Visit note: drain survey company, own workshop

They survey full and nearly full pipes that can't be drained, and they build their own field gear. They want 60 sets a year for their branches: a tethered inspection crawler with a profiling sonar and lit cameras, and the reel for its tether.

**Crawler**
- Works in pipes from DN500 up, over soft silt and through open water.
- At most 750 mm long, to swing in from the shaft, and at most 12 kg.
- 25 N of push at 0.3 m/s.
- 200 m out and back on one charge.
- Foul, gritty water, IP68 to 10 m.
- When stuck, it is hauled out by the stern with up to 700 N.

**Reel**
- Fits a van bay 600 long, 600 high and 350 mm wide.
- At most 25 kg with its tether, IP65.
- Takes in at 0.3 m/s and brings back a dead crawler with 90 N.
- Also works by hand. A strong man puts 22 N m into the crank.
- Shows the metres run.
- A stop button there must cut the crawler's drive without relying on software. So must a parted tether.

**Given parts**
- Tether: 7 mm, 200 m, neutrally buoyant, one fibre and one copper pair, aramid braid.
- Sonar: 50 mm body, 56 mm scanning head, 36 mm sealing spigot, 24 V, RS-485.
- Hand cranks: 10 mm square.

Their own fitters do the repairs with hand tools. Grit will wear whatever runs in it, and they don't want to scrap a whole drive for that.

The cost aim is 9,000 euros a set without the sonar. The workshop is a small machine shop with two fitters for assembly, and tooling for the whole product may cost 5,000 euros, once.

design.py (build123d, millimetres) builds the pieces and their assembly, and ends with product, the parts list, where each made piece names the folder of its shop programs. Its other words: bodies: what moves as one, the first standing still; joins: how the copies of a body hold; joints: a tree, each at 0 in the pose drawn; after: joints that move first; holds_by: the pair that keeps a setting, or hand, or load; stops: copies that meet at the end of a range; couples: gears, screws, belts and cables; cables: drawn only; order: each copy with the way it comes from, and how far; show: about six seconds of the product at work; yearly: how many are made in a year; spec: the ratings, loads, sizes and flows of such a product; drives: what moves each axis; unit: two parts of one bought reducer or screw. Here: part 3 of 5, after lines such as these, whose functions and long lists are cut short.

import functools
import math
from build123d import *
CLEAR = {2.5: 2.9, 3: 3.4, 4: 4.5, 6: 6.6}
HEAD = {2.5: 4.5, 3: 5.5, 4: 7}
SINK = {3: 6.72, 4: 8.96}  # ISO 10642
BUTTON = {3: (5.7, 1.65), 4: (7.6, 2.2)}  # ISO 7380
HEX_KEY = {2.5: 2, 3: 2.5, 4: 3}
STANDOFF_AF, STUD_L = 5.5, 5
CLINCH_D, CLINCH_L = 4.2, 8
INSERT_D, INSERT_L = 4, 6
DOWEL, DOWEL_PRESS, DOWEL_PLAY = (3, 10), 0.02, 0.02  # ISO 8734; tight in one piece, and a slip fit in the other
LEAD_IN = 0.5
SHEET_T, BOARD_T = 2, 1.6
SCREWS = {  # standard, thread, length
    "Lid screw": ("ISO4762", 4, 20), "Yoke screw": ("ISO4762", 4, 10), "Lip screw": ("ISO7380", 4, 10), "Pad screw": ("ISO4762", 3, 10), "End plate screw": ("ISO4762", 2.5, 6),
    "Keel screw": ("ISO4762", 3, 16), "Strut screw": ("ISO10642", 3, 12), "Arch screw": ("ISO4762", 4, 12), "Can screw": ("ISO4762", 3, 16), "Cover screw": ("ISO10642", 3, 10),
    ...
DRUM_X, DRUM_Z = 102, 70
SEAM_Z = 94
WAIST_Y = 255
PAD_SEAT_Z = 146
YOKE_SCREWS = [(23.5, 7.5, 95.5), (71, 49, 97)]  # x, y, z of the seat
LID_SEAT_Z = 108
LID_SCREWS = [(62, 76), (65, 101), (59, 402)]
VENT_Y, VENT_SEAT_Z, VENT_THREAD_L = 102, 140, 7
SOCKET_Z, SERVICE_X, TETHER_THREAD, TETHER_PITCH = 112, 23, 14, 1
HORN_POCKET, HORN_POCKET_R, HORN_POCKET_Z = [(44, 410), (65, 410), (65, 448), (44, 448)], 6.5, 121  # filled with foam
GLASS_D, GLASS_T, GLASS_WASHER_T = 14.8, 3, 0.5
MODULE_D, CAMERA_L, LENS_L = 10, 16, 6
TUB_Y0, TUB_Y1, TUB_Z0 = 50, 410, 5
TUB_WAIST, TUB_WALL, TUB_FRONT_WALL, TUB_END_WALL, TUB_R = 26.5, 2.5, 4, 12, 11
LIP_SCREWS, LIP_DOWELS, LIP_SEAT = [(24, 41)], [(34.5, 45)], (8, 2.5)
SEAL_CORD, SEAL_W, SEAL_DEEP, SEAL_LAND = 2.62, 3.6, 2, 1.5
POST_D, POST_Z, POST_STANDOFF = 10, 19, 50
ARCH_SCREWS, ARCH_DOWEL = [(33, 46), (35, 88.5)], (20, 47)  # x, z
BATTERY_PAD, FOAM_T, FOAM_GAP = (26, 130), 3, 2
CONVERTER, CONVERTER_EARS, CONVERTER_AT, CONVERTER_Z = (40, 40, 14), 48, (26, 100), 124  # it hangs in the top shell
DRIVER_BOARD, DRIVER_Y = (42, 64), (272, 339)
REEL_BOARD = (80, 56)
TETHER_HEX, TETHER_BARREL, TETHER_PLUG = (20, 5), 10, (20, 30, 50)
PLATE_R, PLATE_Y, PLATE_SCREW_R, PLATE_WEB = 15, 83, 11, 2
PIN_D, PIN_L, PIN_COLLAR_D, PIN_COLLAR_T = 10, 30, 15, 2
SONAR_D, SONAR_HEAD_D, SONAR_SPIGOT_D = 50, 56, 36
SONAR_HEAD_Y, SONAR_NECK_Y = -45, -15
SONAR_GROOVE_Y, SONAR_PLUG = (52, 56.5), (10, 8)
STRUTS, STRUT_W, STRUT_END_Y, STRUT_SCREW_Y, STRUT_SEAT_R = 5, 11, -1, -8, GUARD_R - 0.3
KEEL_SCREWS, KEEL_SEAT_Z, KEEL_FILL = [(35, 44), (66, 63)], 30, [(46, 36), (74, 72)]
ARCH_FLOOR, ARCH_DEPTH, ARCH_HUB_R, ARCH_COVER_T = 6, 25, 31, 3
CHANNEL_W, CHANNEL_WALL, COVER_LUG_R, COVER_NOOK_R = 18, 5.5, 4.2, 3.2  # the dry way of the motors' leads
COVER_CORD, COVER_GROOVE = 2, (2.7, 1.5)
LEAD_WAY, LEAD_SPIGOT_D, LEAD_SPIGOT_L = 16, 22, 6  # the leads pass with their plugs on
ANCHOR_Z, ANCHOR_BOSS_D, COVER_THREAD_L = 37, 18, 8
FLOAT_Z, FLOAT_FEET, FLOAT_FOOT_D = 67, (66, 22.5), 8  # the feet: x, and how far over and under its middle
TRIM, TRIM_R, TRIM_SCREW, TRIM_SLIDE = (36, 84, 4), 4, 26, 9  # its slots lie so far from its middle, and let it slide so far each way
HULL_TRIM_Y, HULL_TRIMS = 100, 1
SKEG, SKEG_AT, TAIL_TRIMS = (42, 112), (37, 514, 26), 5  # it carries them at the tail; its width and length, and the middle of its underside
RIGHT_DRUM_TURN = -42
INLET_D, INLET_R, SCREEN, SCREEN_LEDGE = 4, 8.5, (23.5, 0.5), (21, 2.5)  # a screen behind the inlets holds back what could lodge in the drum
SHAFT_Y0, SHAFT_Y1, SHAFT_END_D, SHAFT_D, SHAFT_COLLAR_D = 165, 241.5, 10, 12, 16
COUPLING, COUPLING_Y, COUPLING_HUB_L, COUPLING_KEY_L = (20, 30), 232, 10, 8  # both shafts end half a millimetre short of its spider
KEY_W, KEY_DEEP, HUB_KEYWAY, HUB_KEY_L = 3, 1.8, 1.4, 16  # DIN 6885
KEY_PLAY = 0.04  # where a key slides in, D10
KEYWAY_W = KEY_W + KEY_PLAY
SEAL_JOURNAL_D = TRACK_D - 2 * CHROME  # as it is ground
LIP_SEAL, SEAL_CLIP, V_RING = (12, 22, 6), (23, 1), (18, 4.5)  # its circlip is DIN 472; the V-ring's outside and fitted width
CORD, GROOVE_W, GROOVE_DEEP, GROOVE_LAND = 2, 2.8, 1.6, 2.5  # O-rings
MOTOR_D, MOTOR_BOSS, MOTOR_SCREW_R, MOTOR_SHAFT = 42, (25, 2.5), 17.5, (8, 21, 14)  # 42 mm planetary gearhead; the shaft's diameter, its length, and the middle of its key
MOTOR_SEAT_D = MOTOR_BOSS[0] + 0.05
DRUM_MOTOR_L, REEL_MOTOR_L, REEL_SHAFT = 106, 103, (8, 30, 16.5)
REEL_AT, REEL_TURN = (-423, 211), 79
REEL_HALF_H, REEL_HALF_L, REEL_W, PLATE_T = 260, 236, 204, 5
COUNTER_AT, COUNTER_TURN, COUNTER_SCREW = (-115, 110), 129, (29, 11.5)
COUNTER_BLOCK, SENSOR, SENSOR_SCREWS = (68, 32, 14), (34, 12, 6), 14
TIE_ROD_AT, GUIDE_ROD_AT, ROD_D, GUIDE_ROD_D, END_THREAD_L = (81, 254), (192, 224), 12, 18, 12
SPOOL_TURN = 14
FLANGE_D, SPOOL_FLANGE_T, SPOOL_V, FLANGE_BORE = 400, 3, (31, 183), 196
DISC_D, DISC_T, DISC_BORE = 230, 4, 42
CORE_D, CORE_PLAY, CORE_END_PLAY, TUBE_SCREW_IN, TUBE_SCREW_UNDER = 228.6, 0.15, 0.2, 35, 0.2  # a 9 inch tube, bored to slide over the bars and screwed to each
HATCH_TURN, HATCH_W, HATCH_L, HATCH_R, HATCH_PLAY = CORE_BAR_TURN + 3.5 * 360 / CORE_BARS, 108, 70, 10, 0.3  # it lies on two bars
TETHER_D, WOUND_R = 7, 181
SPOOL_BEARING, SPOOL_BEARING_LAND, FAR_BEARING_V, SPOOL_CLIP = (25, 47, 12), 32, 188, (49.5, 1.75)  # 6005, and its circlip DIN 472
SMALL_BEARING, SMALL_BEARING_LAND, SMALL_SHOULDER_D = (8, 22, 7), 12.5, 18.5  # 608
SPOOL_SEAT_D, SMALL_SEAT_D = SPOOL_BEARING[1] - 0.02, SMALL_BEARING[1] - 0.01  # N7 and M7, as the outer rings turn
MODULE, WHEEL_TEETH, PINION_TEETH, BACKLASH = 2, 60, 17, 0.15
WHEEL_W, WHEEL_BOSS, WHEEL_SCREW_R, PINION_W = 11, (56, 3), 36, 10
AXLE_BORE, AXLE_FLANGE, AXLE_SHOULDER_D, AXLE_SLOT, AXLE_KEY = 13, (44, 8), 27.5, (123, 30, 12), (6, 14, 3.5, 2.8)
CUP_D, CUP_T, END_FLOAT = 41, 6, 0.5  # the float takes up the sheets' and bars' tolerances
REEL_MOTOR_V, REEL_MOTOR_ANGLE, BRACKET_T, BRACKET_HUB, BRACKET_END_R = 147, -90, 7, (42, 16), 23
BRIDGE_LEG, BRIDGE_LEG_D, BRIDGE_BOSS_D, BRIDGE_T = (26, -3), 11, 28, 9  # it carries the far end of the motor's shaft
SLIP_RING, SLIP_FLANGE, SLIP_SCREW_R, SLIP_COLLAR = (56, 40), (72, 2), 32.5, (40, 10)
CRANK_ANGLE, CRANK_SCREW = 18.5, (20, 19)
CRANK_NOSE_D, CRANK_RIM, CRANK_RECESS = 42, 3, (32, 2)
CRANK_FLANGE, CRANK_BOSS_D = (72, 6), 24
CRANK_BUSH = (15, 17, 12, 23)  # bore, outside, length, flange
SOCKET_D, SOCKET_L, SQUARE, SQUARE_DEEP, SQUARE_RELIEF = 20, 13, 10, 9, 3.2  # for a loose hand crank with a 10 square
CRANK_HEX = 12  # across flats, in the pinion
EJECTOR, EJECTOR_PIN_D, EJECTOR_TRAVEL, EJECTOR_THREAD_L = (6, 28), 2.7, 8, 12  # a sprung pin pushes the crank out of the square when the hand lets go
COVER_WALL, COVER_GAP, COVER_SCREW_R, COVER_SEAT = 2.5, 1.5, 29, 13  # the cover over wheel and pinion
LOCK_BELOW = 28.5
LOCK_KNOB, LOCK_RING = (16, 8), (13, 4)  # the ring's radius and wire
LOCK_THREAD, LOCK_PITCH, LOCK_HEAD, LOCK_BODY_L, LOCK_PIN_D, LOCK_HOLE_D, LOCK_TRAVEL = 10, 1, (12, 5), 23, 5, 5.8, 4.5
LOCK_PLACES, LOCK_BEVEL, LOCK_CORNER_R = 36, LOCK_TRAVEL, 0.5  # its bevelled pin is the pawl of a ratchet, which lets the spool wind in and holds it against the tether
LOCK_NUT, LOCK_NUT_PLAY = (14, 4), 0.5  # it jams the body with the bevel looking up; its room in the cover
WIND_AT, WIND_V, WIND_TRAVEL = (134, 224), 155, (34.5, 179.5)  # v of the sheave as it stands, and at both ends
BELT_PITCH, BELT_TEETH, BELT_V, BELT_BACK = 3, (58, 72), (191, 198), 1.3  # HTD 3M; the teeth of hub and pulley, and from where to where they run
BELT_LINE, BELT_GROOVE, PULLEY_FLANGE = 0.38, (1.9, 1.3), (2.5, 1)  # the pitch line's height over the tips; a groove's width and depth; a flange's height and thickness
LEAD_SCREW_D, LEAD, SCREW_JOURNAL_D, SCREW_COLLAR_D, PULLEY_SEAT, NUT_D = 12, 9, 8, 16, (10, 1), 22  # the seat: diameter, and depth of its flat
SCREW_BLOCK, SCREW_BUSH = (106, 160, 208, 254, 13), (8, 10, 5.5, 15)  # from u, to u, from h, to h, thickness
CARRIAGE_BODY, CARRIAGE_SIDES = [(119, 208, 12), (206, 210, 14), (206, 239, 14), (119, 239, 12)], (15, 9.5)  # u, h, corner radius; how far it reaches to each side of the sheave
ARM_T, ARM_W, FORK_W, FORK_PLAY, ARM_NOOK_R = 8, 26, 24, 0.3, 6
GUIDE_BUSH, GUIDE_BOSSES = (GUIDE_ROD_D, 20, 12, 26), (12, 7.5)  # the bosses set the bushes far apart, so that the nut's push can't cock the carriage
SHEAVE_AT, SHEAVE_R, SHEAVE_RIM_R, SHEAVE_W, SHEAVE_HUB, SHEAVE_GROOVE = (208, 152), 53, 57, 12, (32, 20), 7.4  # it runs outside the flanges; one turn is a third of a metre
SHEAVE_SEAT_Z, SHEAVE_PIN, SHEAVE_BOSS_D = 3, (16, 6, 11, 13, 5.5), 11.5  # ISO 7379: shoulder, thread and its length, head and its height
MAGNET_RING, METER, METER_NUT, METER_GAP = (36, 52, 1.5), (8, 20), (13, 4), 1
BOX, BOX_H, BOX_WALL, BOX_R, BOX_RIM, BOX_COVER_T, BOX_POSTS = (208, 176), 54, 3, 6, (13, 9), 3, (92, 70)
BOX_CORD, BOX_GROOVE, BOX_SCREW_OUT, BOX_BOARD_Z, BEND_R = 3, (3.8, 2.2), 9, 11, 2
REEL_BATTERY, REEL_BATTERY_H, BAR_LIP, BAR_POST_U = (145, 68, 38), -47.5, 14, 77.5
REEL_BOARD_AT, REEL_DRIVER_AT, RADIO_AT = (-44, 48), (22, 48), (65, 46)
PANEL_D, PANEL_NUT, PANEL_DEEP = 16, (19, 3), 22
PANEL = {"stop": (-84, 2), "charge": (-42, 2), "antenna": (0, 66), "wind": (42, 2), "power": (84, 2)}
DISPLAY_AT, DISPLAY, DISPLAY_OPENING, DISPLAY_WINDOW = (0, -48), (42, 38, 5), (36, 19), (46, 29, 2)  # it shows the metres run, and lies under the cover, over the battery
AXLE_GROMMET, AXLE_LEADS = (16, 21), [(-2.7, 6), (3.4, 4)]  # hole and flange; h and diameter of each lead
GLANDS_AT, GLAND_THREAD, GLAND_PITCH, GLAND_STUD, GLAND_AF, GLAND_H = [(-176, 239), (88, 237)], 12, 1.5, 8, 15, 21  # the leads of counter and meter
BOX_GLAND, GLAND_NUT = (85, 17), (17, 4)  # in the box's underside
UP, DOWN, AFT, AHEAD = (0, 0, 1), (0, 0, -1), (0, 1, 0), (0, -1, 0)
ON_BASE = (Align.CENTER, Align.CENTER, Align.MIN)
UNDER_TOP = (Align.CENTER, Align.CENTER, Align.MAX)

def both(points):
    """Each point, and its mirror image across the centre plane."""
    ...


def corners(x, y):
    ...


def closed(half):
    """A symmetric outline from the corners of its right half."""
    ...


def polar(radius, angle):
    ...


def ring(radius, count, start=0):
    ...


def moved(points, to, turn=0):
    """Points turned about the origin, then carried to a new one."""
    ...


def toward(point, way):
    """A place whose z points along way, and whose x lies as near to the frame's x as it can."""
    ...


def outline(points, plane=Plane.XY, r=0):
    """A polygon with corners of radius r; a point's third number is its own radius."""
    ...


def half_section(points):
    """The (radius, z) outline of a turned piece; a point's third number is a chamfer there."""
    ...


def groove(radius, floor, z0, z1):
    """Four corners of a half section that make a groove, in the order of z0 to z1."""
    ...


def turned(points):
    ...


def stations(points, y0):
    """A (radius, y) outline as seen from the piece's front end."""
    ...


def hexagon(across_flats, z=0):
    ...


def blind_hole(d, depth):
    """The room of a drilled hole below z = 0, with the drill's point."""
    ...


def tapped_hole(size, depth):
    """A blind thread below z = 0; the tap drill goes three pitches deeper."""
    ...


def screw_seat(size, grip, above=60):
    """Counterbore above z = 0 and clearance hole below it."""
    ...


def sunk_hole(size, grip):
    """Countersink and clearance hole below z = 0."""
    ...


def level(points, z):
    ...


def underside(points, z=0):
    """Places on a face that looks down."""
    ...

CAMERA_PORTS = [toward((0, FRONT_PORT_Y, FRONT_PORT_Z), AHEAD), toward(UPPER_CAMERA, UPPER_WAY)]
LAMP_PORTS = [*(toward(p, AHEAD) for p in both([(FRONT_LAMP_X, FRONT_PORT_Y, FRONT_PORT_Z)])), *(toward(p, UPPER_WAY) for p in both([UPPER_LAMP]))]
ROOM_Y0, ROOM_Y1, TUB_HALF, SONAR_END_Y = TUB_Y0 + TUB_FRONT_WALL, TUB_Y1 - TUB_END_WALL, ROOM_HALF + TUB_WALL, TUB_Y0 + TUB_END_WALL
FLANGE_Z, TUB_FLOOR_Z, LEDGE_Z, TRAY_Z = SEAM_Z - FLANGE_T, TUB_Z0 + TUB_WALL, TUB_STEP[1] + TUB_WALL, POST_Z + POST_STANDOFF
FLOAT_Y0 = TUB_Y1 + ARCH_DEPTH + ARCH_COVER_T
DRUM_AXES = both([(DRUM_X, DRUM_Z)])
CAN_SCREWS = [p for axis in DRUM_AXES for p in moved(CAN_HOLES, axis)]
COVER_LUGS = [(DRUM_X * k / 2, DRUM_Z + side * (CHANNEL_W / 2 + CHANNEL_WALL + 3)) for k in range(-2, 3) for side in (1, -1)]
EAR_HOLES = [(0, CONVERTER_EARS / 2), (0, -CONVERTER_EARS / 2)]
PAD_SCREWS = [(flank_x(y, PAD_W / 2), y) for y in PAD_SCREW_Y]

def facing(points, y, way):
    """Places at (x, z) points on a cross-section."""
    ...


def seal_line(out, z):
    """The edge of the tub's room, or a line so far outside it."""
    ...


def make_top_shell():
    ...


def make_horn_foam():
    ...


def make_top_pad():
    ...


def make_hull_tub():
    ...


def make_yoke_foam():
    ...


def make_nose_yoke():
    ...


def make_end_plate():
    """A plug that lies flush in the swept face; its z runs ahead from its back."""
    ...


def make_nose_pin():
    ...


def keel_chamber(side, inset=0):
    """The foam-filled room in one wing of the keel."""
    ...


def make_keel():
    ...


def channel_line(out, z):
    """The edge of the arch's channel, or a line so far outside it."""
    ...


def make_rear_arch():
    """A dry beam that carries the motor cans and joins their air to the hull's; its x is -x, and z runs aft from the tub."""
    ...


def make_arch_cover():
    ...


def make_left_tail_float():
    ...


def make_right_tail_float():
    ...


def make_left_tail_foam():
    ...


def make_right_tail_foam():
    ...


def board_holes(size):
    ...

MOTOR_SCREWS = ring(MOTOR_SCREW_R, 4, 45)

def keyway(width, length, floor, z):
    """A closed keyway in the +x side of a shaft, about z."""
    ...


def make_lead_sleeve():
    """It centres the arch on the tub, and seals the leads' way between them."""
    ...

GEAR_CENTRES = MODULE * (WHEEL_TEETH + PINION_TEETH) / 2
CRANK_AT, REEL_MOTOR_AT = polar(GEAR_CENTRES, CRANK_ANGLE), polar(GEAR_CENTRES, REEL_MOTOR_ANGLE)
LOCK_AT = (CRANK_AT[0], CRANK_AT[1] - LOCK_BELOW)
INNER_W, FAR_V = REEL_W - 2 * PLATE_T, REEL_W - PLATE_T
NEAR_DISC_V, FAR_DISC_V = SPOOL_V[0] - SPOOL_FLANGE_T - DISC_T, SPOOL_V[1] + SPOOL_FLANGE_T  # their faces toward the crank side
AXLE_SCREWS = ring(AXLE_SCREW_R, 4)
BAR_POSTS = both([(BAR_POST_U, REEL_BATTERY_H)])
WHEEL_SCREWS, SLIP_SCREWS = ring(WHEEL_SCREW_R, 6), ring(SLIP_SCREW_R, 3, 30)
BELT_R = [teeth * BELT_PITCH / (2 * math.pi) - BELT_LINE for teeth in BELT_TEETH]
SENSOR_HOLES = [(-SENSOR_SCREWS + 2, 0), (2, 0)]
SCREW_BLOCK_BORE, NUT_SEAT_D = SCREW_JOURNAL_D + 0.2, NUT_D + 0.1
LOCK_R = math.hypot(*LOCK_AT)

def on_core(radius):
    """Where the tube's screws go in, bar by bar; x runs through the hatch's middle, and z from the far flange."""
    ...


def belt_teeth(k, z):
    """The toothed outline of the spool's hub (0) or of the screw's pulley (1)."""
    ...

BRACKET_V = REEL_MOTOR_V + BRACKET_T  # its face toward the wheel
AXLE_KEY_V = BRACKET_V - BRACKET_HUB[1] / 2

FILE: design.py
BRIDGE_LEGS, BRIDGE_Z = both([BRIDGE_LEG]), REEL_SHAFT[1] - SMALL_BEARING[2] - BRACKET_T


def make_axle():
    """Its z runs from the control plate toward the crank side; the leads leave through its bore."""
    journal, shoulder, length = SPOOL_BEARING[0] / 2 - 0.01, FAR_V - FAR_BEARING_V, INNER_W - 1
    slot_v, slot_l, slot_w = AXLE_SLOT
    with BuildPart() as axle:
        revolve(half_section([(0, 0), (AXLE_FLANGE[0] / 2, 0, LEAD_IN), (AXLE_FLANGE[0] / 2, AXLE_FLANGE[1]), (AXLE_SHOULDER_D / 2, AXLE_FLANGE[1]), (AXLE_SHOULDER_D / 2, shoulder),
                              (journal, shoulder), (journal, length, 1), (0, length)]), Axis.Z)
        with Locations(*underside([(0, 0)])):
            add(blind_hole(AXLE_BORE, FAR_V - slot_v + slot_l / 2), mode=Mode.SUBTRACT)
        add(keyway(slot_w, slot_l, 0, FAR_V - slot_v), mode=Mode.SUBTRACT)
        add(keyway(*AXLE_KEY[:2], SPOOL_BEARING[0] / 2 - AXLE_KEY[2], FAR_V - AXLE_KEY_V), mode=Mode.SUBTRACT)
        with Locations(*AXLE_SCREWS):
            Cylinder(4 / 2, AXLE_FLANGE[1], align=ON_BASE, mode=Mode.SUBTRACT)
    return axle.part


def make_axle_cup():
    bore, nose = SPOOL_BEARING[0] / 2 + 0.02, NEAR_DISC_V - SPOOL_BEARING[2] - PLATE_T - END_FLOAT
    with BuildPart() as cup:
        revolve(half_section([(bore, 0), (CUP_D / 2, 0), (CUP_D / 2, CUP_T, LEAD_IN), (AXLE_SHOULDER_D / 2, CUP_T), (AXLE_SHOULDER_D / 2, nose), (bore, nose, 0.3)]), Axis.Z)
        with Locations(*AXLE_SCREWS):
            Hole(4 / 2)
    return cup.part


def make_motor_bracket():
    """Keyed to the axle, with the gear motor at -y; its z = 0 faces the wheel."""
    hub, hub_l = BRACKET_HUB
    bore = SPOOL_BEARING[0] / 2
    with BuildPart() as bracket:
        with BuildSketch():
            SlotCenterPoint((0, -GEAR_CENTRES / 2), (0, 0), 2 * BRACKET_END_R)
            with Locations((0, BRIDGE_LEG[1] - GEAR_CENTRES)):
                SlotCenterToCenter(2 * BRIDGE_LEG[0], BRIDGE_LEG_D)
            offset(amount=ARM_NOOK_R)
            offset(amount=-ARM_NOOK_R)
        extrude(amount=BRACKET_T)
        Cylinder(hub / 2, hub_l, align=ON_BASE)
        Hole(bore)
        Box(bore + AXLE_KEY[3], AXLE_KEY[0] + KEY_PLAY, hub_l, align=(Align.MIN, Align.CENTER, Align.MIN), mode=Mode.SUBTRACT)  # keyway, DIN 6885
        with Locations(toward((0, hub / 2 + 1, (hub_l + BRACKET_T) / 2), AFT)):  # set screw
            Cylinder(4 / 2, hub / 2, align=UNDER_TOP, mode=Mode.SUBTRACT)
        with Locations(REEL_MOTOR_AT):
            Hole(MOTOR_SEAT_D / 2)
        with Locations(*underside(moved(MOTOR_SCREWS, REEL_MOTOR_AT))):
            add(sunk_hole(3, BRACKET_T), mode=Mode.SUBTRACT)
        with Locations(*moved(BRIDGE_LEGS, REEL_MOTOR_AT)):
            Hole(CLEAR[4] / 2)
    return bracket.part


def make_pinion_bridge():
    """It stands on the bracket, astride the pinion; its bearing centres it before the screws are tightened."""
    seat = SMALL_SEAT_D / 2
    with BuildPart() as bridge:
        with BuildSketch(Plane.XY.offset(BRIDGE_Z)) as beam:
            Circle(BRIDGE_BOSS_D / 2)
            with Locations((0, BRIDGE_LEG[1])):
                SlotCenterToCenter(2 * BRIDGE_LEG[0], BRIDGE_LEG_D)
            fillet([v for v in beam.vertices() if abs(abs(v.Y - BRIDGE_LEG[1]) - BRIDGE_LEG_D / 2) < 0.01 and abs(v.X) < BRIDGE_BOSS_D / 2], 8)
        extrude(amount=BRIDGE_T)
        with Locations(*BRIDGE_LEGS):
            Cylinder(BRIDGE_LEG_D / 2, BRIDGE_Z, align=ON_BASE)
        with Locations(*underside(BRIDGE_LEGS)):
            add(tapped_hole(4, END_THREAD_L), mode=Mode.SUBTRACT)
        with Locations((0, 0, BRIDGE_Z)):
            add(turned([(0, 0), (seat + 0.3, 0), (seat, 0.3), (seat, SMALL_BEARING[2]), (0, SMALL_BEARING[2])]), mode=Mode.SUBTRACT)
        Hole(SMALL_SHOULDER_D / 2)
    return bridge.part


PINION_V = NEAR_DISC_V - WHEEL_W  # the crank pinion's outer face
COVER_SCREWS = [polar(COVER_SCREW_R, angle) for angle in (0, 90)]  # about the crank socket


def make_crank_housing():
    """Its z = 0 lies on the plate's inner face."""
    top, bore, boss = PLATE_T + CRANK_RIM, CRANK_BUSH[1] / 2, PLATE_T - PINION_V + 0.3
    floor = top - CRANK_RECESS[1]
    with BuildPart() as housing:
        revolve(half_section([(bore, boss), (CRANK_BOSS_D / 2, boss), (CRANK_BOSS_D / 2, -CRANK_FLANGE[1]), (CRANK_FLANGE[0] / 2, -CRANK_FLANGE[1], LEAD_IN), (CRANK_FLANGE[0] / 2, 0), (CRANK_NOSE_D / 2, 0),
                              (CRANK_NOSE_D / 2, top, 1), (CRANK_RECESS[0] / 2, top, LEAD_IN), (CRANK_RECESS[0] / 2, floor), (bore, floor, LEAD_IN)]), Axis.Z)
        for spots, d in ((corners(*CRANK_SCREW), 4), (COVER_SCREWS, 3), ([(0, -LOCK_BELOW)], LOCK_THREAD)):
            with Locations(*spots):
                Hole(d / 2)
    return housing.part


def make_gear_cover():
    """It keeps fingers from the mesh and the ratchet's holes. It sits on the crank housing's flange; its x is -u, and z runs inward from the plate."""
    height, crank = NEAR_DISC_V - PLATE_T - COVER_GAP, (-CRANK_AT[0], CRANK_AT[1])
    wheel, pinion = LOCK_R + LOCK_HOLE_D / 2, MODULE * (PINION_TEETH + 2) / 2 + COVER_GAP
    flange, lock = CRANK_FLANGE[0] / 2 + 0.3, (-LOCK_AT[0], LOCK_AT[1])
    with BuildPart() as cover:
        with BuildSketch(Plane.XY.offset(0.3)):
            Circle(wheel + COVER_WALL)
            with Locations(crank):
                Circle(flange + COVER_WALL)
        extrude(amount=height - 0.3)
        with Locations((0, 0, 0.3 + COVER_WALL)):
            Cylinder(wheel, height, align=ON_BASE, mode=Mode.SUBTRACT)
        with Locations(crank):
            Cylinder(flange, CRANK_FLANGE[1], align=ON_BASE, mode=Mode.SUBTRACT)
        with BuildSketch():  # pocket for the lock's nut
            with Locations(between(lock, crank)):
                SlotCenterToCenter(LOCK_BELOW, LOCK_NUT[0] / math.cos(math.radians(30)) + 2 * LOCK_NUT_PLAY)
        extrude(amount=CRANK_FLANGE[1] + LOCK_NUT[1] + LOCK_NUT_PLAY, mode=Mode.SUBTRACT)
        for spot, r in (((0, 0), CUP_D / 2 + 1), (crank, pinion), (lock, LOCK_THREAD / 2 + 0.5)):
            with Locations(spot):
                Hole(r)
        with Locations(*level(moved([(-u, h) for u, h in COVER_SCREWS], crank), COVER_SEAT)):
            add(screw_seat(3, COVER_SEAT), mode=Mode.SUBTRACT)
    return cover.part


SOCKET_V = CRANK_RECESS[1] - CRANK_RIM - 1.1  # the socket's shoulder runs just over the bush's flange
SQUARE_CORNERS = corners(SQUARE / 2 - 0.9, SQUARE / 2 - 0.9)
SQUARE_FLOOR_Z = PINION_W + PINION_V - SOCKET_V + SOCKET_L - SQUARE_DEEP


def make_crank_socket():
    """Its z runs outward from the pinion's end."""
    journal, seat, shoulder = CRANK_BUSH[0] / 2 - 0.02, CRANK_HEX / 2 + 0.7, PINION_W + PINION_V - SOCKET_V
    top = shoulder + SOCKET_L
    with BuildPart() as socket:
        revolve(half_section([(0, 0), (seat, 0, LEAD_IN), (seat, PINION_W), (journal, PINION_W, 0.3), (journal, shoulder), (SOCKET_D / 2, shoulder), (SOCKET_D / 2, top, 1), (0, top)]), Axis.Z)
        with BuildSketch():  # hexagon for the pinion
            Circle(journal)
            add(hexagon(CRANK_HEX - 0.05), mode=Mode.SUBTRACT)
        extrude(amount=PINION_W, mode=Mode.SUBTRACT)
        with BuildSketch(Plane.XY.offset(top)):  # the square's corners are drilled out
            Rectangle(SQUARE + 0.1, SQUARE + 0.1)
            with Locations(*SQUARE_CORNERS):
                Circle(SQUARE_RELIEF / 2)
        extrude(amount=-SQUARE_DEEP, mode=Mode.SUBTRACT)
        Hole(EJECTOR[0] / 2)  # the ejector's thread, counterdrilled from behind
        Cylinder(CLEAR[EJECTOR[0]] / 2, SQUARE_FLOOR_Z - EJECTOR_THREAD_L, align=ON_BASE, mode=Mode.SUBTRACT)
    return socket.part


CARRIAGE_T = sum(CARRIAGE_SIDES)
GUIDE_Z0, GUIDE_Z1 = -GUIDE_BOSSES[1], CARRIAGE_T + GUIDE_BOSSES[0]
ARM_Z, SHEAVE_BOSS_Z = CARRIAGE_T - ARM_T, CARRIAGE_SIDES[1] + SHEAVE_W / 2 - SHEAVE_SEAT_Z
PIN_SEAT_Z = SHEAVE_BOSS_Z - 2 * SMALL_BEARING[2] - 0.1 + SHEAVE_PIN[0]  # the bearings have a tenth of play under the pin's head
METER_AT = tuple(Vector(SHEAVE_AT) + (Vector(GUIDE_ROD_AT) - Vector(SHEAVE_AT)).normalized() * (MAGNET_RING[0] + MAGNET_RING[1]) / 4)[:2]
NUT_SCREW_AT = (WIND_AT[0], CARRIAGE_BODY[-1][1], CARRIAGE_T / 2)


def between(a, b):
    """A place on the line from a to b: at its middle, and turned along it."""
    return Location(((a[0] + b[0]) / 2, (a[1] + b[1]) / 2), math.degrees(math.atan2(b[1] - a[1], b[0] - a[0])))


def make_carriage():
    """It slides on the guide rod, and its fork on the tie rod takes the tether's moment; its z runs toward the crank side."""
    with BuildPart() as carriage:
        extrude(outline(CARRIAGE_BODY), CARRIAGE_T, dir=UP)
        with BuildSketch(Plane.XY.offset(ARM_Z)):
            add(outline(CARRIAGE_BODY))
            for a, b, width in ((SHEAVE_AT, GUIDE_ROD_AT, ARM_W), (WIND_AT, TIE_ROD_AT, FORK_W)):
                with Locations(between(a, b)):
                    SlotCenterToCenter(math.dist(a, b), width)
            offset(amount=ARM_NOOK_R)
            offset(amount=-ARM_NOOK_R)
            with Locations(Location(TIE_ROD_AT, between(GUIDE_ROD_AT, TIE_ROD_AT).orientation.Z) * Pos(FORK_W / 2 - 0.5, 0)):
                SlotCenterToCenter(FORK_W, ROD_D + FORK_PLAY, mode=Mode.SUBTRACT)
        extrude(amount=ARM_T)
        with Locations((*GUIDE_ROD_AT, GUIDE_Z0)):
            Cylinder(GUIDE_BUSH[3] / 2, GUIDE_Z1 - GUIDE_Z0, align=ON_BASE)
        with Locations((*SHEAVE_AT, SHEAVE_BOSS_Z)):
            Cylinder(SHEAVE_BOSS_D / 2, ARM_Z - SHEAVE_BOSS_Z, align=ON_BASE)
            Cylinder(SMALL_BEARING[0] / 2 + 0.01, PIN_SEAT_Z - SHEAVE_BOSS_Z, align=ON_BASE, mode=Mode.SUBTRACT)
        for spot, d in ((WIND_AT, NUT_SEAT_D), (GUIDE_ROD_AT, GUIDE_BUSH[1]), (SHEAVE_AT, SHEAVE_PIN[1]), (METER_AT, METER[0])):
            with Locations(spot):
                Hole(d / 2)
        with Locations(toward(NUT_SCREW_AT, AFT)):
            Cylinder(CLEAR[4] / 2, NUT_D / 2, align=UNDER_TOP, mode=Mode.SUBTRACT)
    return carriage.part


SHEAVE_CLIP_Z, SHEAVE_FLOOR_R = SHEAVE_SEAT_Z + 2 * SMALL_BEARING[2], SHEAVE_R - TETHER_D / 2


def make_sheave():
    """The tether turns it, and its magnet ring measures the distance; its z runs away from the carriage's arm."""
    (hub, length), seat, recess = SHEAVE_HUB, SMALL_SEAT_D / 2, MAGNET_RING[1] / 2 + 0.05
    with BuildPart() as sheave:
        revolve(half_section([(recess, 0), (SHEAVE_RIM_R, 0, LEAD_IN), (SHEAVE_RIM_R, SHEAVE_W, LEAD_IN), (hub / 2, SHEAVE_W), (hub / 2, length, LEAD_IN), (seat, length, LEAD_IN),
                              *groove(seat, SEAL_CLIP[0] / 2, SHEAVE_CLIP_Z + SEAL_CLIP[1] + 0.1, SHEAVE_CLIP_Z), (seat, SHEAVE_SEAT_Z), (SMALL_SHOULDER_D / 2, SHEAVE_SEAT_Z),
                              (SMALL_SHOULDER_D / 2, MAGNET_RING[2]), (recess, MAGNET_RING[2])]), Axis.Z)
        with BuildSketch(Plane.XZ):
            with Locations((SHEAVE_FLOOR_R + SHEAVE_GROOVE, SHEAVE_W / 2)):
                SlotOverall(2 * SHEAVE_GROOVE, SHEAVE_GROOVE)
        revolve(axis=Axis.Z, mode=Mode.SUBTRACT)
    return sheave.part


PULLEY_V = (BELT_V[0] - PULLEY_FLANGE[1], FAR_V - 1.1)  # from the screw's collar to the bush's flange


def make_screw_pulley():
    """Its z runs toward the control plate."""
    (high, thick), (seat, flat_deep) = PULLEY_FLANGE, PULLEY_SEAT
    teeth = BELT_V[1] - BELT_V[0] - 0.3
    with BuildPart() as pulley:
        extrude(belt_teeth(1, thick), teeth, dir=UP)
        with Locations((0, 0, 0), (0, 0, thick + teeth)):
            Cylinder(BELT_R[1] + high, thick, align=ON_BASE)
        with Locations((0, 0, PULLEY_V[1] - PULLEY_V[0] - 0.2)):
            Cylinder(SCREW_BUSH[3] / 2 + 1, 2 * thick, align=ON_BASE, mode=Mode.SUBTRACT)
        with BuildSketch():
            Circle(seat / 2 + 0.1)
            with Locations((seat / 2 - flat_deep + 0.1, 0)):
                Rectangle(seat, seat, align=(Align.MIN, Align.CENTER), mode=Mode.SUBTRACT)
        extrude(amount=2 * teeth, mode=Mode.SUBTRACT)
    return pulley.part


# The control box is a tub with a sealed cover. Its x is -u, and z points away from the reel.

BOX_TOP, BAR_Z = BOX_H + BOX_COVER_T, BOX_WALL + REEL_BATTERY[2] + FOAM_GAP
BOX_ROOM = [size - 2 * BOX_WALL for size in BOX]
BOX_SCREWS = [*corners(BOX_ROOM[0] / 2 + BOX_SCREW_OUT, BOX_ROOM[1] / 5), *corners(BOX_ROOM[0] / 2.5, BOX_ROOM[1] / 2 + BOX_SCREW_OUT), *((0, side * (BOX_ROOM[1] / 2 + BOX_SCREW_OUT)) for side in (1, -1))]
BAR_HALF = (BAR_POST_U + 6, REEL_BATTERY[1] / 2 + SHEET_T + 0.2)
BOX_BOSSES = moved(board_holes(REEL_BOARD), REEL_BOARD_AT) + moved(board_holes(DRIVER_BOARD), REEL_DRIVER_AT) + moved(EAR_HOLES, RADIO_AT)
BOX_INSERTS = level(BOX_BOSSES, BOX_BOARD_Z) + level(BAR_POSTS, BAR_Z) + level(BOX_SCREWS, BOX_H)
BOX_GLANDS = [toward((x, -BOX[1] / 2, z), AHEAD) for x, z in both([BOX_GLAND])]
BOX_SEAL_OUT = SEAL_LAND + BOX_GROOVE[0] / 2


def box_line(out, z):
    """The edge of the box's room, or a line so far outside it."""
    with BuildSketch(Plane.XY.offset(z)) as plan:
        RectangleRounded(*(size + 2 * out for size in BOX_ROOM), BOX_R + out)
    return plan.sketch


def make_box_base():
    with BuildPart() as base:
        extrude(box_line(BOX_WALL, 0), BOX_H, dir=UP)
        extrude(box_line(BOX_RIM[0], BOX_H), BOX_RIM[1], dir=DOWN)
        extrude(box_line(0, BOX_WALL), BOX_H, dir=UP, mode=Mode.SUBTRACT)
        with BuildSketch(Plane.XY.offset(BOX_H)):  # groove for the cover's seal
            add(box_line(SEAL_LAND + BOX_GROOVE[0], 0))
            add(box_line(SEAL_LAND, 0), mode=Mode.SUBTRACT)
        extrude(amount=-BOX_GROOVE[1], mode=Mode.SUBTRACT)
        for spots, top in ((BOX_BOSSES, BOX_BOARD_Z), (BAR_POSTS, BAR_Z)):
            with Locations(*level(spots, top)):
                Cylinder(POST_D / 2 - 0.5, top - BOX_WALL, align=UNDER_TOP)
        with Locations(*BOX_INSERTS):
            Cylinder(INSERT_D / 2, INSERT_L + 1.5, align=UNDER_TOP, mode=Mode.SUBTRACT)
        for spots, d in (([(0, 0)], AXLE_GROMMET[0]), (corners(*BOX_POSTS), CLEAR[4])):
            with Locations(*spots):
                Cylinder(d / 2, BOX_WALL, align=ON_BASE, mode=Mode.SUBTRACT)
        with Locations(*BOX_GLANDS):
            Cylinder(GLAND_THREAD / 2 + 0.2, BOX_WALL, align=UNDER_TOP, mode=Mode.SUBTRACT)
    return base.part


def make_box_cover():
    with BuildPart() as cover:
        extrude(box_line(BOX_RIM[0], 0), BOX_COVER_T, dir=UP)
        with Locations(DISPLAY_AT):
            Box(*DISPLAY_OPENING, 3 * BOX_COVER_T, mode=Mode.SUBTRACT)
        for spots, d in ((BOX_SCREWS, CLEAR[3]), (PANEL.values(), PANEL_D + 0.2)):
            with Locations(*spots):
                Hole(d / 2)
    return cover.part


def make_battery_bar():
    """A channel that lies over the battery, with a lip down each side."""
    half = BAR_HALF[1]
    with BuildPart() as bar:
        extrude(outline(closed([(half, 0, BEND_R + SHEET_T), (half, BAR_LIP), (half - SHEET_T, BAR_LIP), (half - SHEET_T, SHEET_T, BEND_R)]), Plane.YZ), BAR_HALF[0], both=True)
        with Locations(*both([(BAR_POST_U, 0)])):
            Hole(CLEAR[3] / 2)
    return bar.part


# ======== Bought parts


def make_screw(name):
    standard, size, length = SCREWS[name]
    tip, key = [(0, -length), (size / 2, -length, 0.12 * size)], HEX_KEY[size] - (0 if standard == "ISO4762" else 0.5)
    if standard == "ISO4762":
        head = [(size / 2, 0), (HEAD[size] / 2, 0), (HEAD[size] / 2, size, 0.08 * size), (0, size)]
    elif standard == "ISO10642":
        head = [(size / 2, (size - SINK[size]) / 2), (SINK[size] / 2, 0), (0, 0)]
    elif standard == "ISO7380":
        d, high = BUTTON[size]
        head = [(size / 2, 0), (d / 2, 0), (d / 2, 0.15 * high), (0.45 * d, 0.4 * high), (0.35 * d, 0.75 * high), (0.21 * d, high), (0, high)]
    else:
        head, key = [(size / 2, 0), (0, 0)], size / 2
    with BuildPart() as screw:
        add(turned(tip + head))
        extrude(hexagon(key, head[-1][1]), -0.45 * size, mode=Mode.SUBTRACT)
    return screw.part


def make_sleeve(bore, outside, length, z=0):
    """A washer, an insert or a clinch standoff."""
    return turned([(bore / 2, z), (outside / 2, z), (outside / 2, z + length), (bore / 2, z + length)])


def make_inner_ring(bearing, land):
    bore, _, width = bearing
    return turned([(bore / 2, 0, 0.3), (land / 2, 0), (land / 2, width), (bore / 2, width, 0.3)])


def make_outer_ring(bearing, land):
    _, outside, width = bearing
    return turned([(land / 2 + 0.3, 0), (outside / 2, 0, 0.3), (outside / 2, width, 0.3), (land / 2 + 0.3, width)])


def make_standoff():
    with BuildPart() as standoff:
        extrude(hexagon(STANDOFF_AF), POST_STANDOFF)
        Cylinder(3 / 2, STUD_L, align=UNDER_TOP)
        with Locations((0, 0, POST_STANDOFF)):
            Cylinder(3 / 2, STUD_L + 1, align=UNDER_TOP, mode=Mode.SUBTRACT)
    return standoff.part


def make_o_ring(bore, cord):
    with BuildPart() as seal:
        Torus((bore + cord) / 2, cord / 2)
    return seal.part


def make_laid_seal(line, cord):
    """An O-ring as it lies in a groove that isn't round."""
    path = line.wire()
    with BuildPart() as seal:
        with BuildSketch(Plane(path @ 0, z_dir=path % 0)):
            Circle(cord / 2)
        sweep(path=path)
    return seal.part


def make_lip_seal():
    """Its spring side is at z = 0."""
    r, outside, w = SEAL_JOURNAL_D / 2, LIP_SEAL[1] / 2, LIP_SEAL[2]
    return turned([(outside, 0, 0.3), (outside, w, 0.3), (r + 0.2, w), (r + 1.4, w - 2), (r, 2), (r + 1.6, 0.4), (r + 2.4, 0.4), (r + 2.4, w - 2), (outside - 1.4, w - 2), (outside - 1.4, 0)])


def make_v_ring():
    """It is stretched onto the shaft, with its lip at the far end."""
    r, (outside, w) = 0.96 * SEAL_JOURNAL_D / 2, V_RING
    return turned([(r, 0), (outside / 2 - 0.4, 0), (outside / 2, w / 2), (r + 1, w / 2 + 0.3), (outside / 2, w - 0.3), (outside / 2 - 0.3, w), (r, w - 1.2)])


def make_coupling():
    """Two keyed hubs and the spider between their jaws."""
    (d, length), hub = COUPLING, COUPLING_HUB_L
    with BuildPart() as coupling:
        add(turned([(0, 0), (d / 2, 0, 0.3), *groove(d / 2, d / 2 - 0.5, hub, length - hub), (d / 2, length, 0.3), (0, length)]))
        for bore, z in ((SHAFT_END_D, 0), (MOTOR_SHAFT[0], length - hub)):
            with Locations((0, 0, z)):
                Cylinder(bore / 2, hub, align=ON_BASE, mode=Mode.SUBTRACT)
                Box(bore / 2 + HUB_KEYWAY, KEYWAY_W, hub, align=(Align.MIN, Align.CENTER, Align.MIN), mode=Mode.SUBTRACT)
    return coupling.part


def make_inlet_screen():
    with BuildPart() as screen:
        Cylinder(SCREEN[0] / 2, SCREEN[1], align=UNDER_TOP)
    return screen.part


def make_dowel():
    d, length = DOWEL
    return turned([(0, -length / 2), (d / 2, -length / 2, 0.3), (d / 2, length / 2, 0.3), (0, length / 2)])


def make_circlip(groove_d, thickness, width, lug):
    """Width and lug count outward on a shaft, and inward in a bore."""
    r, gap = groove_d / 2, abs(lug)
    with BuildPart() as clip:
        with BuildSketch():
            Circle(max(r, r + lug))
            Circle(min(r, r + lug), mode=Mode.SUBTRACT)
            with Locations((r, 0)):
                Rectangle(2 * r, 3 * gap, mode=Mode.INTERSECT)
            add(Face(Wire.make_circle(max(r, r + width)), [Wire.make_circle(min(r, r + width))]))
            with Locations((r, 0)):
                Rectangle(2 * r, gap, mode=Mode.SUBTRACT)
            with Locations(*((math.sqrt((r + lug / 2) ** 2 - gap**2), side * gap) for side in (1, -1))):
                Circle(gap / 5, mode=Mode.SUBTRACT)
        extrude(amount=thickness)
    return clip.part


def make_key(width, length):
    """DIN 6885 A; it lies along z, on its seat at x = 0."""
    with BuildPart() as key:
        with BuildSketch(Plane.YZ):
            SlotOverall(length, width, rotation=90)
        extrude(amount=width)
    return key.part


def make_flanged_bush(bore, outside, length, flange):
    return turned([(bore / 2, 1 - length), (outside / 2, 1 - length, 0.4), (outside / 2, 0), (flange / 2, 0), (flange / 2, 1), (bore / 2, 1, 0.3)])


def make_eye_bolt():
    """DIN 580, M6."""
    with BuildPart() as bolt:
        add(turned([(0, -13), (3, -13, 0.6), (3, 0), (10, 0), (10, 2.7), (2.2, 6), (0, 6)]))
        with Locations(Location((0, 0, 18), (90, 0, 0))):
            Torus(14, 4)
    return bolt.part


def make_gear_motor(length):
    boss, high = MOTOR_BOSS[0] / 2, MOTOR_BOSS[1]
    with BuildPart() as case:
        add(turned([(0, -length), (MOTOR_D / 2, -length, 1.5), *groove(MOTOR_D / 2, MOTOR_D / 2 - 0.5, -41, -40), (MOTOR_D / 2, 0, LEAD_IN), (boss, 0), (boss, high, 0.3),
                    (MOTOR_SHAFT[0] / 2 + 0.03, high), (MOTOR_SHAFT[0] / 2 + 0.03, -12), (0, -12)]))
        with Locations(*MOTOR_SCREWS):
            Cylinder(3 / 2, 7, align=UNDER_TOP, mode=Mode.SUBTRACT)
    return case.part


def make_gear_motor_shaft(d, length, key_z):
    with BuildPart() as shaft:
        add(turned([(0, -11.9), (d / 2, -11.9), (d / 2, length, LEAD_IN), (0, length)]))
        with Locations((d / 2 - KEY_DEEP, 0, key_z)):
            add(make_key(KEY_W, 12))
    return shaft.part


def make_sonar_body():
    """Its z runs aft from the back of the scanning head."""
    body, spigot, plug = SONAR_D / 2, SONAR_SPIGOT_D / 2 - 0.03, SONAR_PLUG[0] / 2
    grooves = [p for y in SONAR_GROOVE_Y for p in groove(spigot, SONAR_SPIGOT_D / 2 - GROOVE_DEEP, y, y + GROOVE_W)]
    with BuildPart() as sonar:
        add(turned(stations([(0, SONAR_NECK_Y + 12), (6.03, SONAR_NECK_Y + 12), (6.03, SONAR_NECK_Y + 0.5), (body, SONAR_NECK_Y + 0.5), (body, TUB_Y0, 1), (spigot, TUB_Y0), *grooves,
                             (spigot, SONAR_END_Y, 1), (plug, SONAR_END_Y), (plug, SONAR_END_Y + SONAR_PLUG[1]), (0, SONAR_END_Y + SONAR_PLUG[1])], SONAR_NECK_Y)))
        with Locations(*(toward(start, (*start[:2], 0)) for start, _ in SONAR_THREADS)):
            Cylinder(3 / 2, 6, align=UNDER_TOP, mode=Mode.SUBTRACT)
    return sonar.part


SONAR_THREADS = list(zip(*(level(ring(r, STRUTS, -90), STRUT_SCREW_Y - SONAR_NECK_Y) for r in (SONAR_D / 2, SONAR_D / 2 - 6))))


def make_sonar_head():
    front = SONAR_HEAD_Y - SONAR_NECK_Y
    with BuildPart() as head:
        add(turned([(0, front), (SONAR_HEAD_D / 2, front, 2), (SONAR_HEAD_D / 2, 0, 1), (6, 0), (6, 11.9), (0, 11.9)]))
        with Locations((0, SONAR_HEAD_D / 2 - 0.8, front / 2)):  # the transducer's flat window
            Box(SONAR_HEAD_D, 5, 18, align=(Align.CENTER, Align.MIN, Align.CENTER), mode=Mode.SUBTRACT)
    return head.part


def make_window():
    return turned([(0, 0), (GLASS_D / 2, 0, 0.2), (GLASS_D / 2, GLASS_T, 0.2), (0, GLASS_T)])


def make_camera():
    return turned([(0, -CAMERA_L), (MODULE_D / 2, -CAMERA_L, 0.3), (MODULE_D / 2, 0), (4, 0), (2.5, -1), (0, -0.4)])


def make_lamp_lens():
    return turned([(0, 2.8 - LENS_L), (3.4, 2.8 - LENS_L), (3.4, -LENS_L), (MODULE_D / 2, -LENS_L), (MODULE_D / 2, 0), (0, 0)])


def make_bulkhead(thread, nut, barrel, length):
    """A fitting that screws into the hull: thread, hexagon and barrel."""
    with BuildPart() as fitting:
        add(turned([(0, -TUB_END_WALL), (thread / 2, -TUB_END_WALL, LEAD_IN), (thread / 2, 0), (barrel / 2, 1), (barrel / 2, length, LEAD_IN), (0, length)]))
        extrude(hexagon(nut[0]), nut[1])
    return fitting.part


def make_tether_plug():
    d, body, length = TETHER_PLUG
    return turned([(0, TETHER_BARREL), (TETHER_THREAD / 2, TETHER_BARREL), (TETHER_THREAD / 2, 0), (d / 2, 0, LEAD_IN), (d / 2, body, 1), (d / 2 - 3, body), (TETHER_D / 2 + 1, length), (0, length)])

def make_battery(size):
    with BuildPart() as pack:
        Box(*size, align=ON_BASE)
        fillet(pack.edges(), 3)
    return pack.part


def make_module():
    """A boxed circuit with two ears: fibre converter or access point."""
    with BuildPart() as module:
        with BuildSketch():
            SlotCenterToCenter(CONVERTER_EARS, 8, rotation=90)
        extrude(amount=BOARD_T)
        Box(*CONVERTER, align=ON_BASE)
        with Locations(*EAR_HOLES):
            Hole(CLEAR[3] / 2)
    return module.part


def make_counter_sensor():
    with BuildPart() as sensor:
        Box(*SENSOR, align=UNDER_TOP)
        with Locations(*underside(SENSOR_HOLES, -SENSOR[2])):
            add(sunk_hole(3, SENSOR[2]), mode=Mode.SUBTRACT)
    return sensor.part


def make_wound_tether():
    """200 m, in eleven nested layers; crossed all through, they would reach R191."""
    width, r, inner = SPOOL_V[1] - SPOOL_V[0], TETHER_D / 2, CORE_D / 2
    turns, layers = int(width / TETHER_D), round((WOUND_R - inner) / TETHER_D) + 1
    outer = [(WOUND_R - r, r + (width - 2 * r) * k / (turns - 1)) for k in range(turns)]
    sides = [(inner + r + (WOUND_R - inner - 2 * r) * k / (layers - 1), z) for k in range(layers - 1) for z in (r, width - r)]
    with BuildPart() as pack:
        with BuildSketch(Plane.XZ):
            with Locations((inner, r - 1)):
                Rectangle(WOUND_R - inner - r + 1, width - 2 * r + 2, align=Align.MIN)
            with Locations(*outer, *sides):
                Circle(r - 0.02)
        revolve(axis=Axis.Z)
    return pack.part


def make_slip_ring():
    """The part that turns with the spool."""
    (d, length), (flange, thick), bore = SLIP_RING, SLIP_FLANGE, SPOOL_BEARING[0] / 2 + 4.05
    with BuildPart() as housing:
        add(turned([(bore, 0), (flange / 2, 0), (flange / 2, -thick), (d / 2, -thick), (d / 2, -length, 1), (bore, -length)]))
        with Locations(*SLIP_SCREWS):
            Hole(CLEAR[3] / 2)
    return housing.part


def make_slip_ring_sleeve():
    bore, neck, end = SPOOL_BEARING[0] / 2 + 0.02, -SLIP_RING[1] - 1, -SLIP_RING[1] - 1 - SLIP_COLLAR[1]
    with BuildPart() as sleeve:
        add(turned([(bore, -1), (bore + 4, -1), (bore + 4, neck), (SLIP_COLLAR[0] / 2, neck), (SLIP_COLLAR[0] / 2, end, LEAD_IN), (bore, end, LEAD_IN)]))
        with Locations(toward((0, 0, (neck + end) / 2), (1, 0, 0))):
            Cylinder(4 / 2, SLIP_COLLAR[0], align=ON_BASE, mode=Mode.SUBTRACT)
    return sleeve.part


def make_lock_body():
    with BuildPart() as body:
        extrude(hexagon(LOCK_HEAD[0]), LOCK_HEAD[1])
        Cylinder(LOCK_THREAD / 2, LOCK_BODY_L, align=UNDER_TOP)
        Hole(LOCK_PIN_D / 2 + 0.03)
    return body.part


def make_lock_pin():
    tip, foot = -LOCK_BODY_L, LOCK_HEAD[1] + LOCK_TRAVEL
    (knob, high), (radius, wire) = LOCK_KNOB, LOCK_RING
    with BuildPart() as pin:
        add(turned([(0, tip), (LOCK_PIN_D / 2, tip), (LOCK_PIN_D / 2, foot), (knob / 2, foot), (knob / 2, foot + high, 1.5), (0, foot + high)]))
        split(bisect_by=Plane((0, LOCK_PIN_D / 2 - LOCK_BEVEL, tip), z_dir=(0, -1, 1)))  # the bevel looks up, whence the holes come as the spool winds in
        with Locations((0, knob / 2 - radius - 1, foot + wire / 2 + 0.5)):
            Torus(radius, wire / 2)
    return pin.part


def make_ejector_body():
    """Its nose is at z = 0."""
    size, length = EJECTOR
    with BuildPart() as body:
        add(turned([(0, -length), (size / 2, -length, LEAD_IN), (size / 2, 0, LEAD_IN), (0, 0)]))
        Cylinder(EJECTOR_PIN_D / 2 + 0.03, 2 * EJECTOR_TRAVEL, align=UNDER_TOP, mode=Mode.SUBTRACT)
        extrude(hexagon(size / 2, -length), 3, mode=Mode.SUBTRACT)
    return body.part


def make_ejector_pin():
    return turned([(0, -EJECTOR_TRAVEL), (EJECTOR_PIN_D / 2, -EJECTOR_TRAVEL), (EJECTOR_PIN_D / 2, EJECTOR_TRAVEL, LEAD_IN), (0, EJECTOR_TRAVEL)])


def make_wind_belt():
    way, spread = math.degrees(math.atan2(WIND_AT[1], WIND_AT[0])), math.degrees(math.acos((BELT_R[0] - BELT_R[1]) / math.hypot(*WIND_AT)))
    with BuildPart() as belt:
        for out, mode in ((BELT_BACK, Mode.ADD), (0, Mode.SUBTRACT)):
            with BuildSketch():
                with BuildLine():
                    hub = ThreePointArc(*(polar(BELT_R[0] + out, way + turn) for turn in (spread, 180, -spread)))
                    pulley = ThreePointArc(*moved([polar(BELT_R[1] + out, way + turn) for turn in (-spread, 0, spread)], WIND_AT))
                    Line(hub @ 1, pulley @ 0)
                    Line(pulley @ 1, hub @ 0)
                make_face()
            extrude(amount=BELT_V[1] - BELT_V[0] - 1, dir=UP, mode=mode)
    return belt.part


def make_lead_screw():
    """Its z runs toward the control plate."""
    journal, collar, body, seat = SCREW_JOURNAL_D / 2 - 0.02, SCREW_COLLAR_D / 2, LEAD_SCREW_D / 2, PULLEY_SEAT[0] / 2
    block, first, last = PLATE_T + SCREW_BLOCK[4] + 0.4, WIND_TRAVEL[0] - CARRIAGE_SIDES[0], WIND_TRAVEL[1] + CARRIAGE_SIDES[1]
    with BuildPart() as screw:
        add(turned([(0, PLATE_T + 1), (journal, PLATE_T + 1, LEAD_IN), (journal, block), (collar, block), (collar, first), (body, first), (body, last), (collar, last), (collar, PULLEY_V[0]), (seat, PULLEY_V[0]),
                    (seat, PULLEY_V[1], 0.2), (journal, PULLEY_V[1]), (journal, REEL_W - 0.5, LEAD_IN), (0, REEL_W - 0.5)]))
        with Locations((seat - PULLEY_SEAT[1], 0, PULLEY_V[0])):
            Box(seat, 2 * seat, PULLEY_V[1] - PULLEY_V[0], align=(Align.MIN, Align.CENTER, Align.MIN), mode=Mode.SUBTRACT)
    return screw.part


def make_lead_nut():
    with BuildPart() as nut:
        add(turned([(LEAD_SCREW_D / 2 + 0.2, 0), (NUT_D / 2, 0, LEAD_IN), (NUT_D / 2, CARRIAGE_T, LEAD_IN), (LEAD_SCREW_D / 2 + 0.2, CARRIAGE_T)]))
        with Locations(toward((0, 0, CARRIAGE_T / 2), AFT)):
            Cylinder(4 / 2, NUT_D, align=ON_BASE, mode=Mode.SUBTRACT)
    return nut.part


def make_sheave_pin():
    shoulder, size, length, head, high = SHEAVE_PIN
    r = SMALL_BEARING[0] / 2 - 0.01
    with BuildPart() as pin:
        add(turned([(0, -shoulder - length), (size / 2, -shoulder - length, 0.7), (size / 2, -shoulder), (r, -shoulder), (r, 0), (head / 2, 0), (head / 2, high, LEAD_IN), (0, high)]))
        extrude(hexagon(4, high), -3.3, mode=Mode.SUBTRACT)
    return pin.part


def make_meter():
    return turned([(0, 0), (METER[0] / 2, 0, LEAD_IN), (METER[0] / 2, METER[1], LEAD_IN), (0, METER[1])])


def make_panel_unit(head):
    """A switch, socket or aerial for a 16 hole; head is its outline above the panel."""
    return turned([(0, -PANEL_DEEP), (PANEL_D / 2 - 1, -PANEL_DEEP), (PANEL_D / 2 - 1, -9), (PANEL_D / 2, -9), (PANEL_D / 2, 0), *head, (0, head[-1][1])])


def make_rounded_plate(size):
    """The display, or the window over it."""
    with BuildPart() as plate:
        with BuildSketch():
            RectangleRounded(*size[:2], 2)
        extrude(amount=size[2])
    return plate.part


def make_nut(d, across_flats, high):
    with BuildPart() as nut:
        extrude(hexagon(across_flats), high)
        Hole(d / 2)
    return nut.part


def make_cable_gland():
    r, dome = GLAND_THREAD / 2, GLAND_AF / 2 - 0.3
    with BuildPart() as gland:
        add(turned([(0, -GLAND_STUD), (r, -GLAND_STUD, 0.7), (r, 1), (dome, 1), (dome, GLAND_H, 2.5), (0, GLAND_H)]))
        for z, high in ((0, 5), (6, 7.5)):  # the body's hexagon, and the dome nut's
            extrude(hexagon(GLAND_AF, z), high)
        Hole(3.1 / 2)
    return gland.part


def make_axle_grommet():
    hole, flange = (d / 2 for d in AXLE_GROMMET)
    with BuildPart() as grommet:
        add(turned([(0, 2), (hole - 0.5, 2), (hole + 0.6, 0), (hole, 0), (hole, -BOX_WALL), (flange, -BOX_WALL), (flange, -BOX_WALL - 2, 0.7), (0, -BOX_WALL - 2)]))
        for h, d in AXLE_LEADS:
            with Locations((0, h)):
                Hole(d / 2)
    return grommet.part


# ======== Assembly

ALONG, OUT = (*polar(1, REEL_TURN), 0), (*polar(1, REEL_TURN - 90), 0)  # the reel's u, and the way that its crank side faces
IN = tuple(-c for c in OUT)
REEL = Plane((*REEL_AT, REEL_HALF_H), x_dir=ALONG, z_dir=OUT).location
SPOOL = REEL * Rot(0, 0, SPOOL_TURN)
ARCH = Plane((0, TUB_Y1, 0), x_dir=(-1, 0, 0), z_dir=AFT).location
CANS = facing(DRUM_AXES, 0, AFT)
DRUMS = [CANS[0], CANS[1] * Rot(0, 0, -RIGHT_DRUM_TURN)]
PORTS = CAMERA_PORTS + LAMP_PORTS
FLOATS = toward((0, FLOAT_Y0, FLOAT_Z), AFT)
HULL_TRIM_STACK = [Pos(0, HULL_TRIM_Y, POST_Z + k * TRIM[2]) * Rot(0, 0, 90) for k in range(HULL_TRIMS)]
TAIL_TRIM_STACKS = [Pos(x, y, z - (k + 1) * TRIM[2]) for k in range(TAIL_TRIMS) for x, y, z in both([SKEG_AT])]
BOARD_Z = TRAY_Z + CLINCH_L
CARRIAGE_V, SHEAVE_V = WIND_V + CARRIAGE_SIDES[1], WIND_V - SHEAVE_W / 2
SET_SCREW_R = SPOOL_BEARING[0] / 2 + SCREWS["Set screw"][2]
MIDDLE = [(0, 0)]


def on(frames, z, spots=MIDDLE, turn=0):
    """Places at a height in each frame, looking along its z."""
    return [frame * Pos(*p, z) * Rot(0, 0, turn) for frame in frames for p in spots]


def under(frames, z, spots=MIDDLE):
    return [place * Rot(180, 0, 0) for place in on(frames, z, spots)]


def flat(z, spots=MIDDLE, turn=0):
    return on([Pos()], z, spots, turn)


def face(v, spots=MIDDLE, turn=0, frame=REEL):
    """Places on the reel that look toward its crank side."""
    return on([frame], -v, spots, turn)


def back(v, spots=MIDDLE, turn=0, frame=REEL):
    """Places on the reel that look toward its control side."""
    return [place * Rot(0, 180, 0) * Rot(0, 0, turn) for place in face(v, spots, frame=frame)]


def through(spots, v=0):
    """Places on both plates' outer faces, or so far inside them."""
    return face(v, spots) + back(REEL_W - v, spots)


def meshed(angle):
    """The turn of a pinion that meshes with the spool's wheel at this angle: of all that fit, the nearest to upright."""
    first = angle + 180 + (180 + (angle - SPOOL_TURN) * WHEEL_TEETH) / PINION_TEETH
    return min((first + 360 * k / PINION_TEETH for k in range(PINION_TEETH)), key=lambda turn: abs((turn + 45) % 90 - 45))


BOX_FLOOR = back(REEL_W)
COUNTER = face(0, [COUNTER_AT], COUNTER_TURN)
CRANK = face(0, [CRANK_AT], meshed(CRANK_ANGLE))
REEL_MOTOR = back(REEL_MOTOR_V, [REEL_MOTOR_AT])
REEL_MOTOR_SHAFT = back(REEL_MOTOR_V, [REEL_MOTOR_AT], 180 - meshed(REEL_MOTOR_ANGLE))
SLEEVE, CORE_AT = face(NEAR_DISC_V + DISC_T, turn=SPOOL_TURN + HATCH_TURN), face(SPOOL_V[1], turn=HATCH_TURN, frame=SPOOL)
CARRIAGE, SHEAVE, BRIDGE = face(CARRIAGE_V), back(SHEAVE_V, [SHEAVE_AT]), back(BRACKET_V, [REEL_MOTOR_AT])
SHEAVE_BEARINGS = on(SHEAVE, SHEAVE_SEAT_Z) + on(SHEAVE, SHEAVE_SEAT_Z + SMALL_BEARING[2])
TUBE_SCREWS = [CORE_AT[0] * place for place in on_core(CORE_D / 2 - TUBE_SCREW_UNDER)]


def copies(piece, places):
    return [place * piece for place in places]


def screws(name, places):
    return copies(make_screw(name), places)


if __name__ == "__main__":
    assembly = Compound(children=[
        # the hull
        Pos() * make_hull_tub(),  # Hull tub-1
        Pos() * make_top_shell(),  # Top shell-1
        Pos(0, 0, SEAM_Z - SEAL_DEEP + SEAL_CORD / 2) * make_laid_seal(seal_line(SEAL_LAND + SEAL_W / 2, 0), SEAL_CORD),  # Hull seal-1
        *screws("Lid screw", flat(LID_SEAT_Z, both(LID_SCREWS))),  # Lid screw
        *copies(make_horn_foam(), [Pos(), Pos(-HORN_POCKET[0][0] - HORN_POCKET[1][0], 0, 0)]),  # Horn foam
        *copies(make_top_pad(), [Pos(), Pos(0, 2 * WAIST_Y, 0) * Rot(0, 0, 180)]),  # Top pad
        *screws("Pad screw", flat(PAD_SEAT_Z, both(PAD_SCREWS))),  # Pad screw
        Pos(0, VENT_Y, VENT_SEAT_Z) * make_screw("Vent screw"),  # Vent screw-1
        Pos() * make_nose_yoke(),  # Nose yoke-1
        Pos() * make_yoke_foam(),  # Yoke foam-1
        *copies(make_dowel(), flat(FLANGE_Z, both(LIP_DOWELS)) + facing([ARCH_DOWEL], TUB_Y1, AFT)),  # Dowel
        *screws("Lip screw", flat(SEAM_Z - LIP_SEAT[1], both(LIP_SCREWS))),  # Lip screw
        *screws("Yoke screw", [Pos(p) for p in both(YOKE_SCREWS)]),  # Yoke screw
        Pos() * make_keel(),  # Keel-1
        Pos() * keel_chamber(1, 0.1),  # Left keel foam-1
        Pos() * keel_chamber(-1, 0.1),  # Right keel foam-1
        *screws("Keel screw", underside(both(KEEL_SCREWS), KEEL_SEAT_Z)),  # Keel screw
        *copies(make_end_plate(), [place * Rot(0, 0, 180 * k) for k, place in enumerate(under(CANS, PLATE_Y))]),  # End plate
        *screws("End plate screw", under(CANS, PLATE_Y - PLATE_WEB, ring(PLATE_SCREW_R, 4))),  # End plate screw
        *copies(make_nose_pin(), on(CANS, PLATE_Y - PIN_COLLAR_T)),  # Nose pin
        ARCH * make_rear_arch(),  # Rear arch-1
        *screws("Arch screw", on([ARCH], ARCH_FLOOR, both(ARCH_SCREWS))),  # Arch screw
        *screws("Can screw", on([ARCH], ARCH_FLOOR, CAN_SCREWS)),  # Can screw
        toward((0, TUB_Y1, DRUM_Z), AFT) * make_lead_sleeve(),  # Lead sleeve-1
        *copies(make_o_ring(LEAD_SPIGOT_D - 2 * CORD, CORD), on([ARCH], LEAD_SPIGOT_L / 2, DRUM_AXES + [(0, DRUM_Z)]) + on([ARCH], -LEAD_SPIGOT_L / 2, [(0, DRUM_Z)])),  # Spigot seal
        *copies(make_laid_seal(channel_line(CHANNEL_WALL / 2, 0), COVER_CORD), on([ARCH], ARCH_DEPTH - COVER_GROOVE[1] + COVER_CORD / 2)),  # Cover seal
        *copies(make_arch_cover(), on([ARCH], ARCH_DEPTH)),  # Arch cover
        *screws("Cover screw", on([ARCH], ARCH_DEPTH + ARCH_COVER_T, COVER_LUGS)),  # Cover screw
        *copies(make_eye_bolt(), on([ARCH], ARCH_DEPTH, [(0, ANCHOR_Z)], 90)),  # Eye bolt
        FLOATS * make_left_tail_float(),  # Left tail float-1
        FLOATS * make_right_tail_float(),  # Right tail float-1
        FLOATS * make_left_tail_foam(),  # Left tail foam-1
        FLOATS * make_right_tail_foam(),  # Right tail foam-1
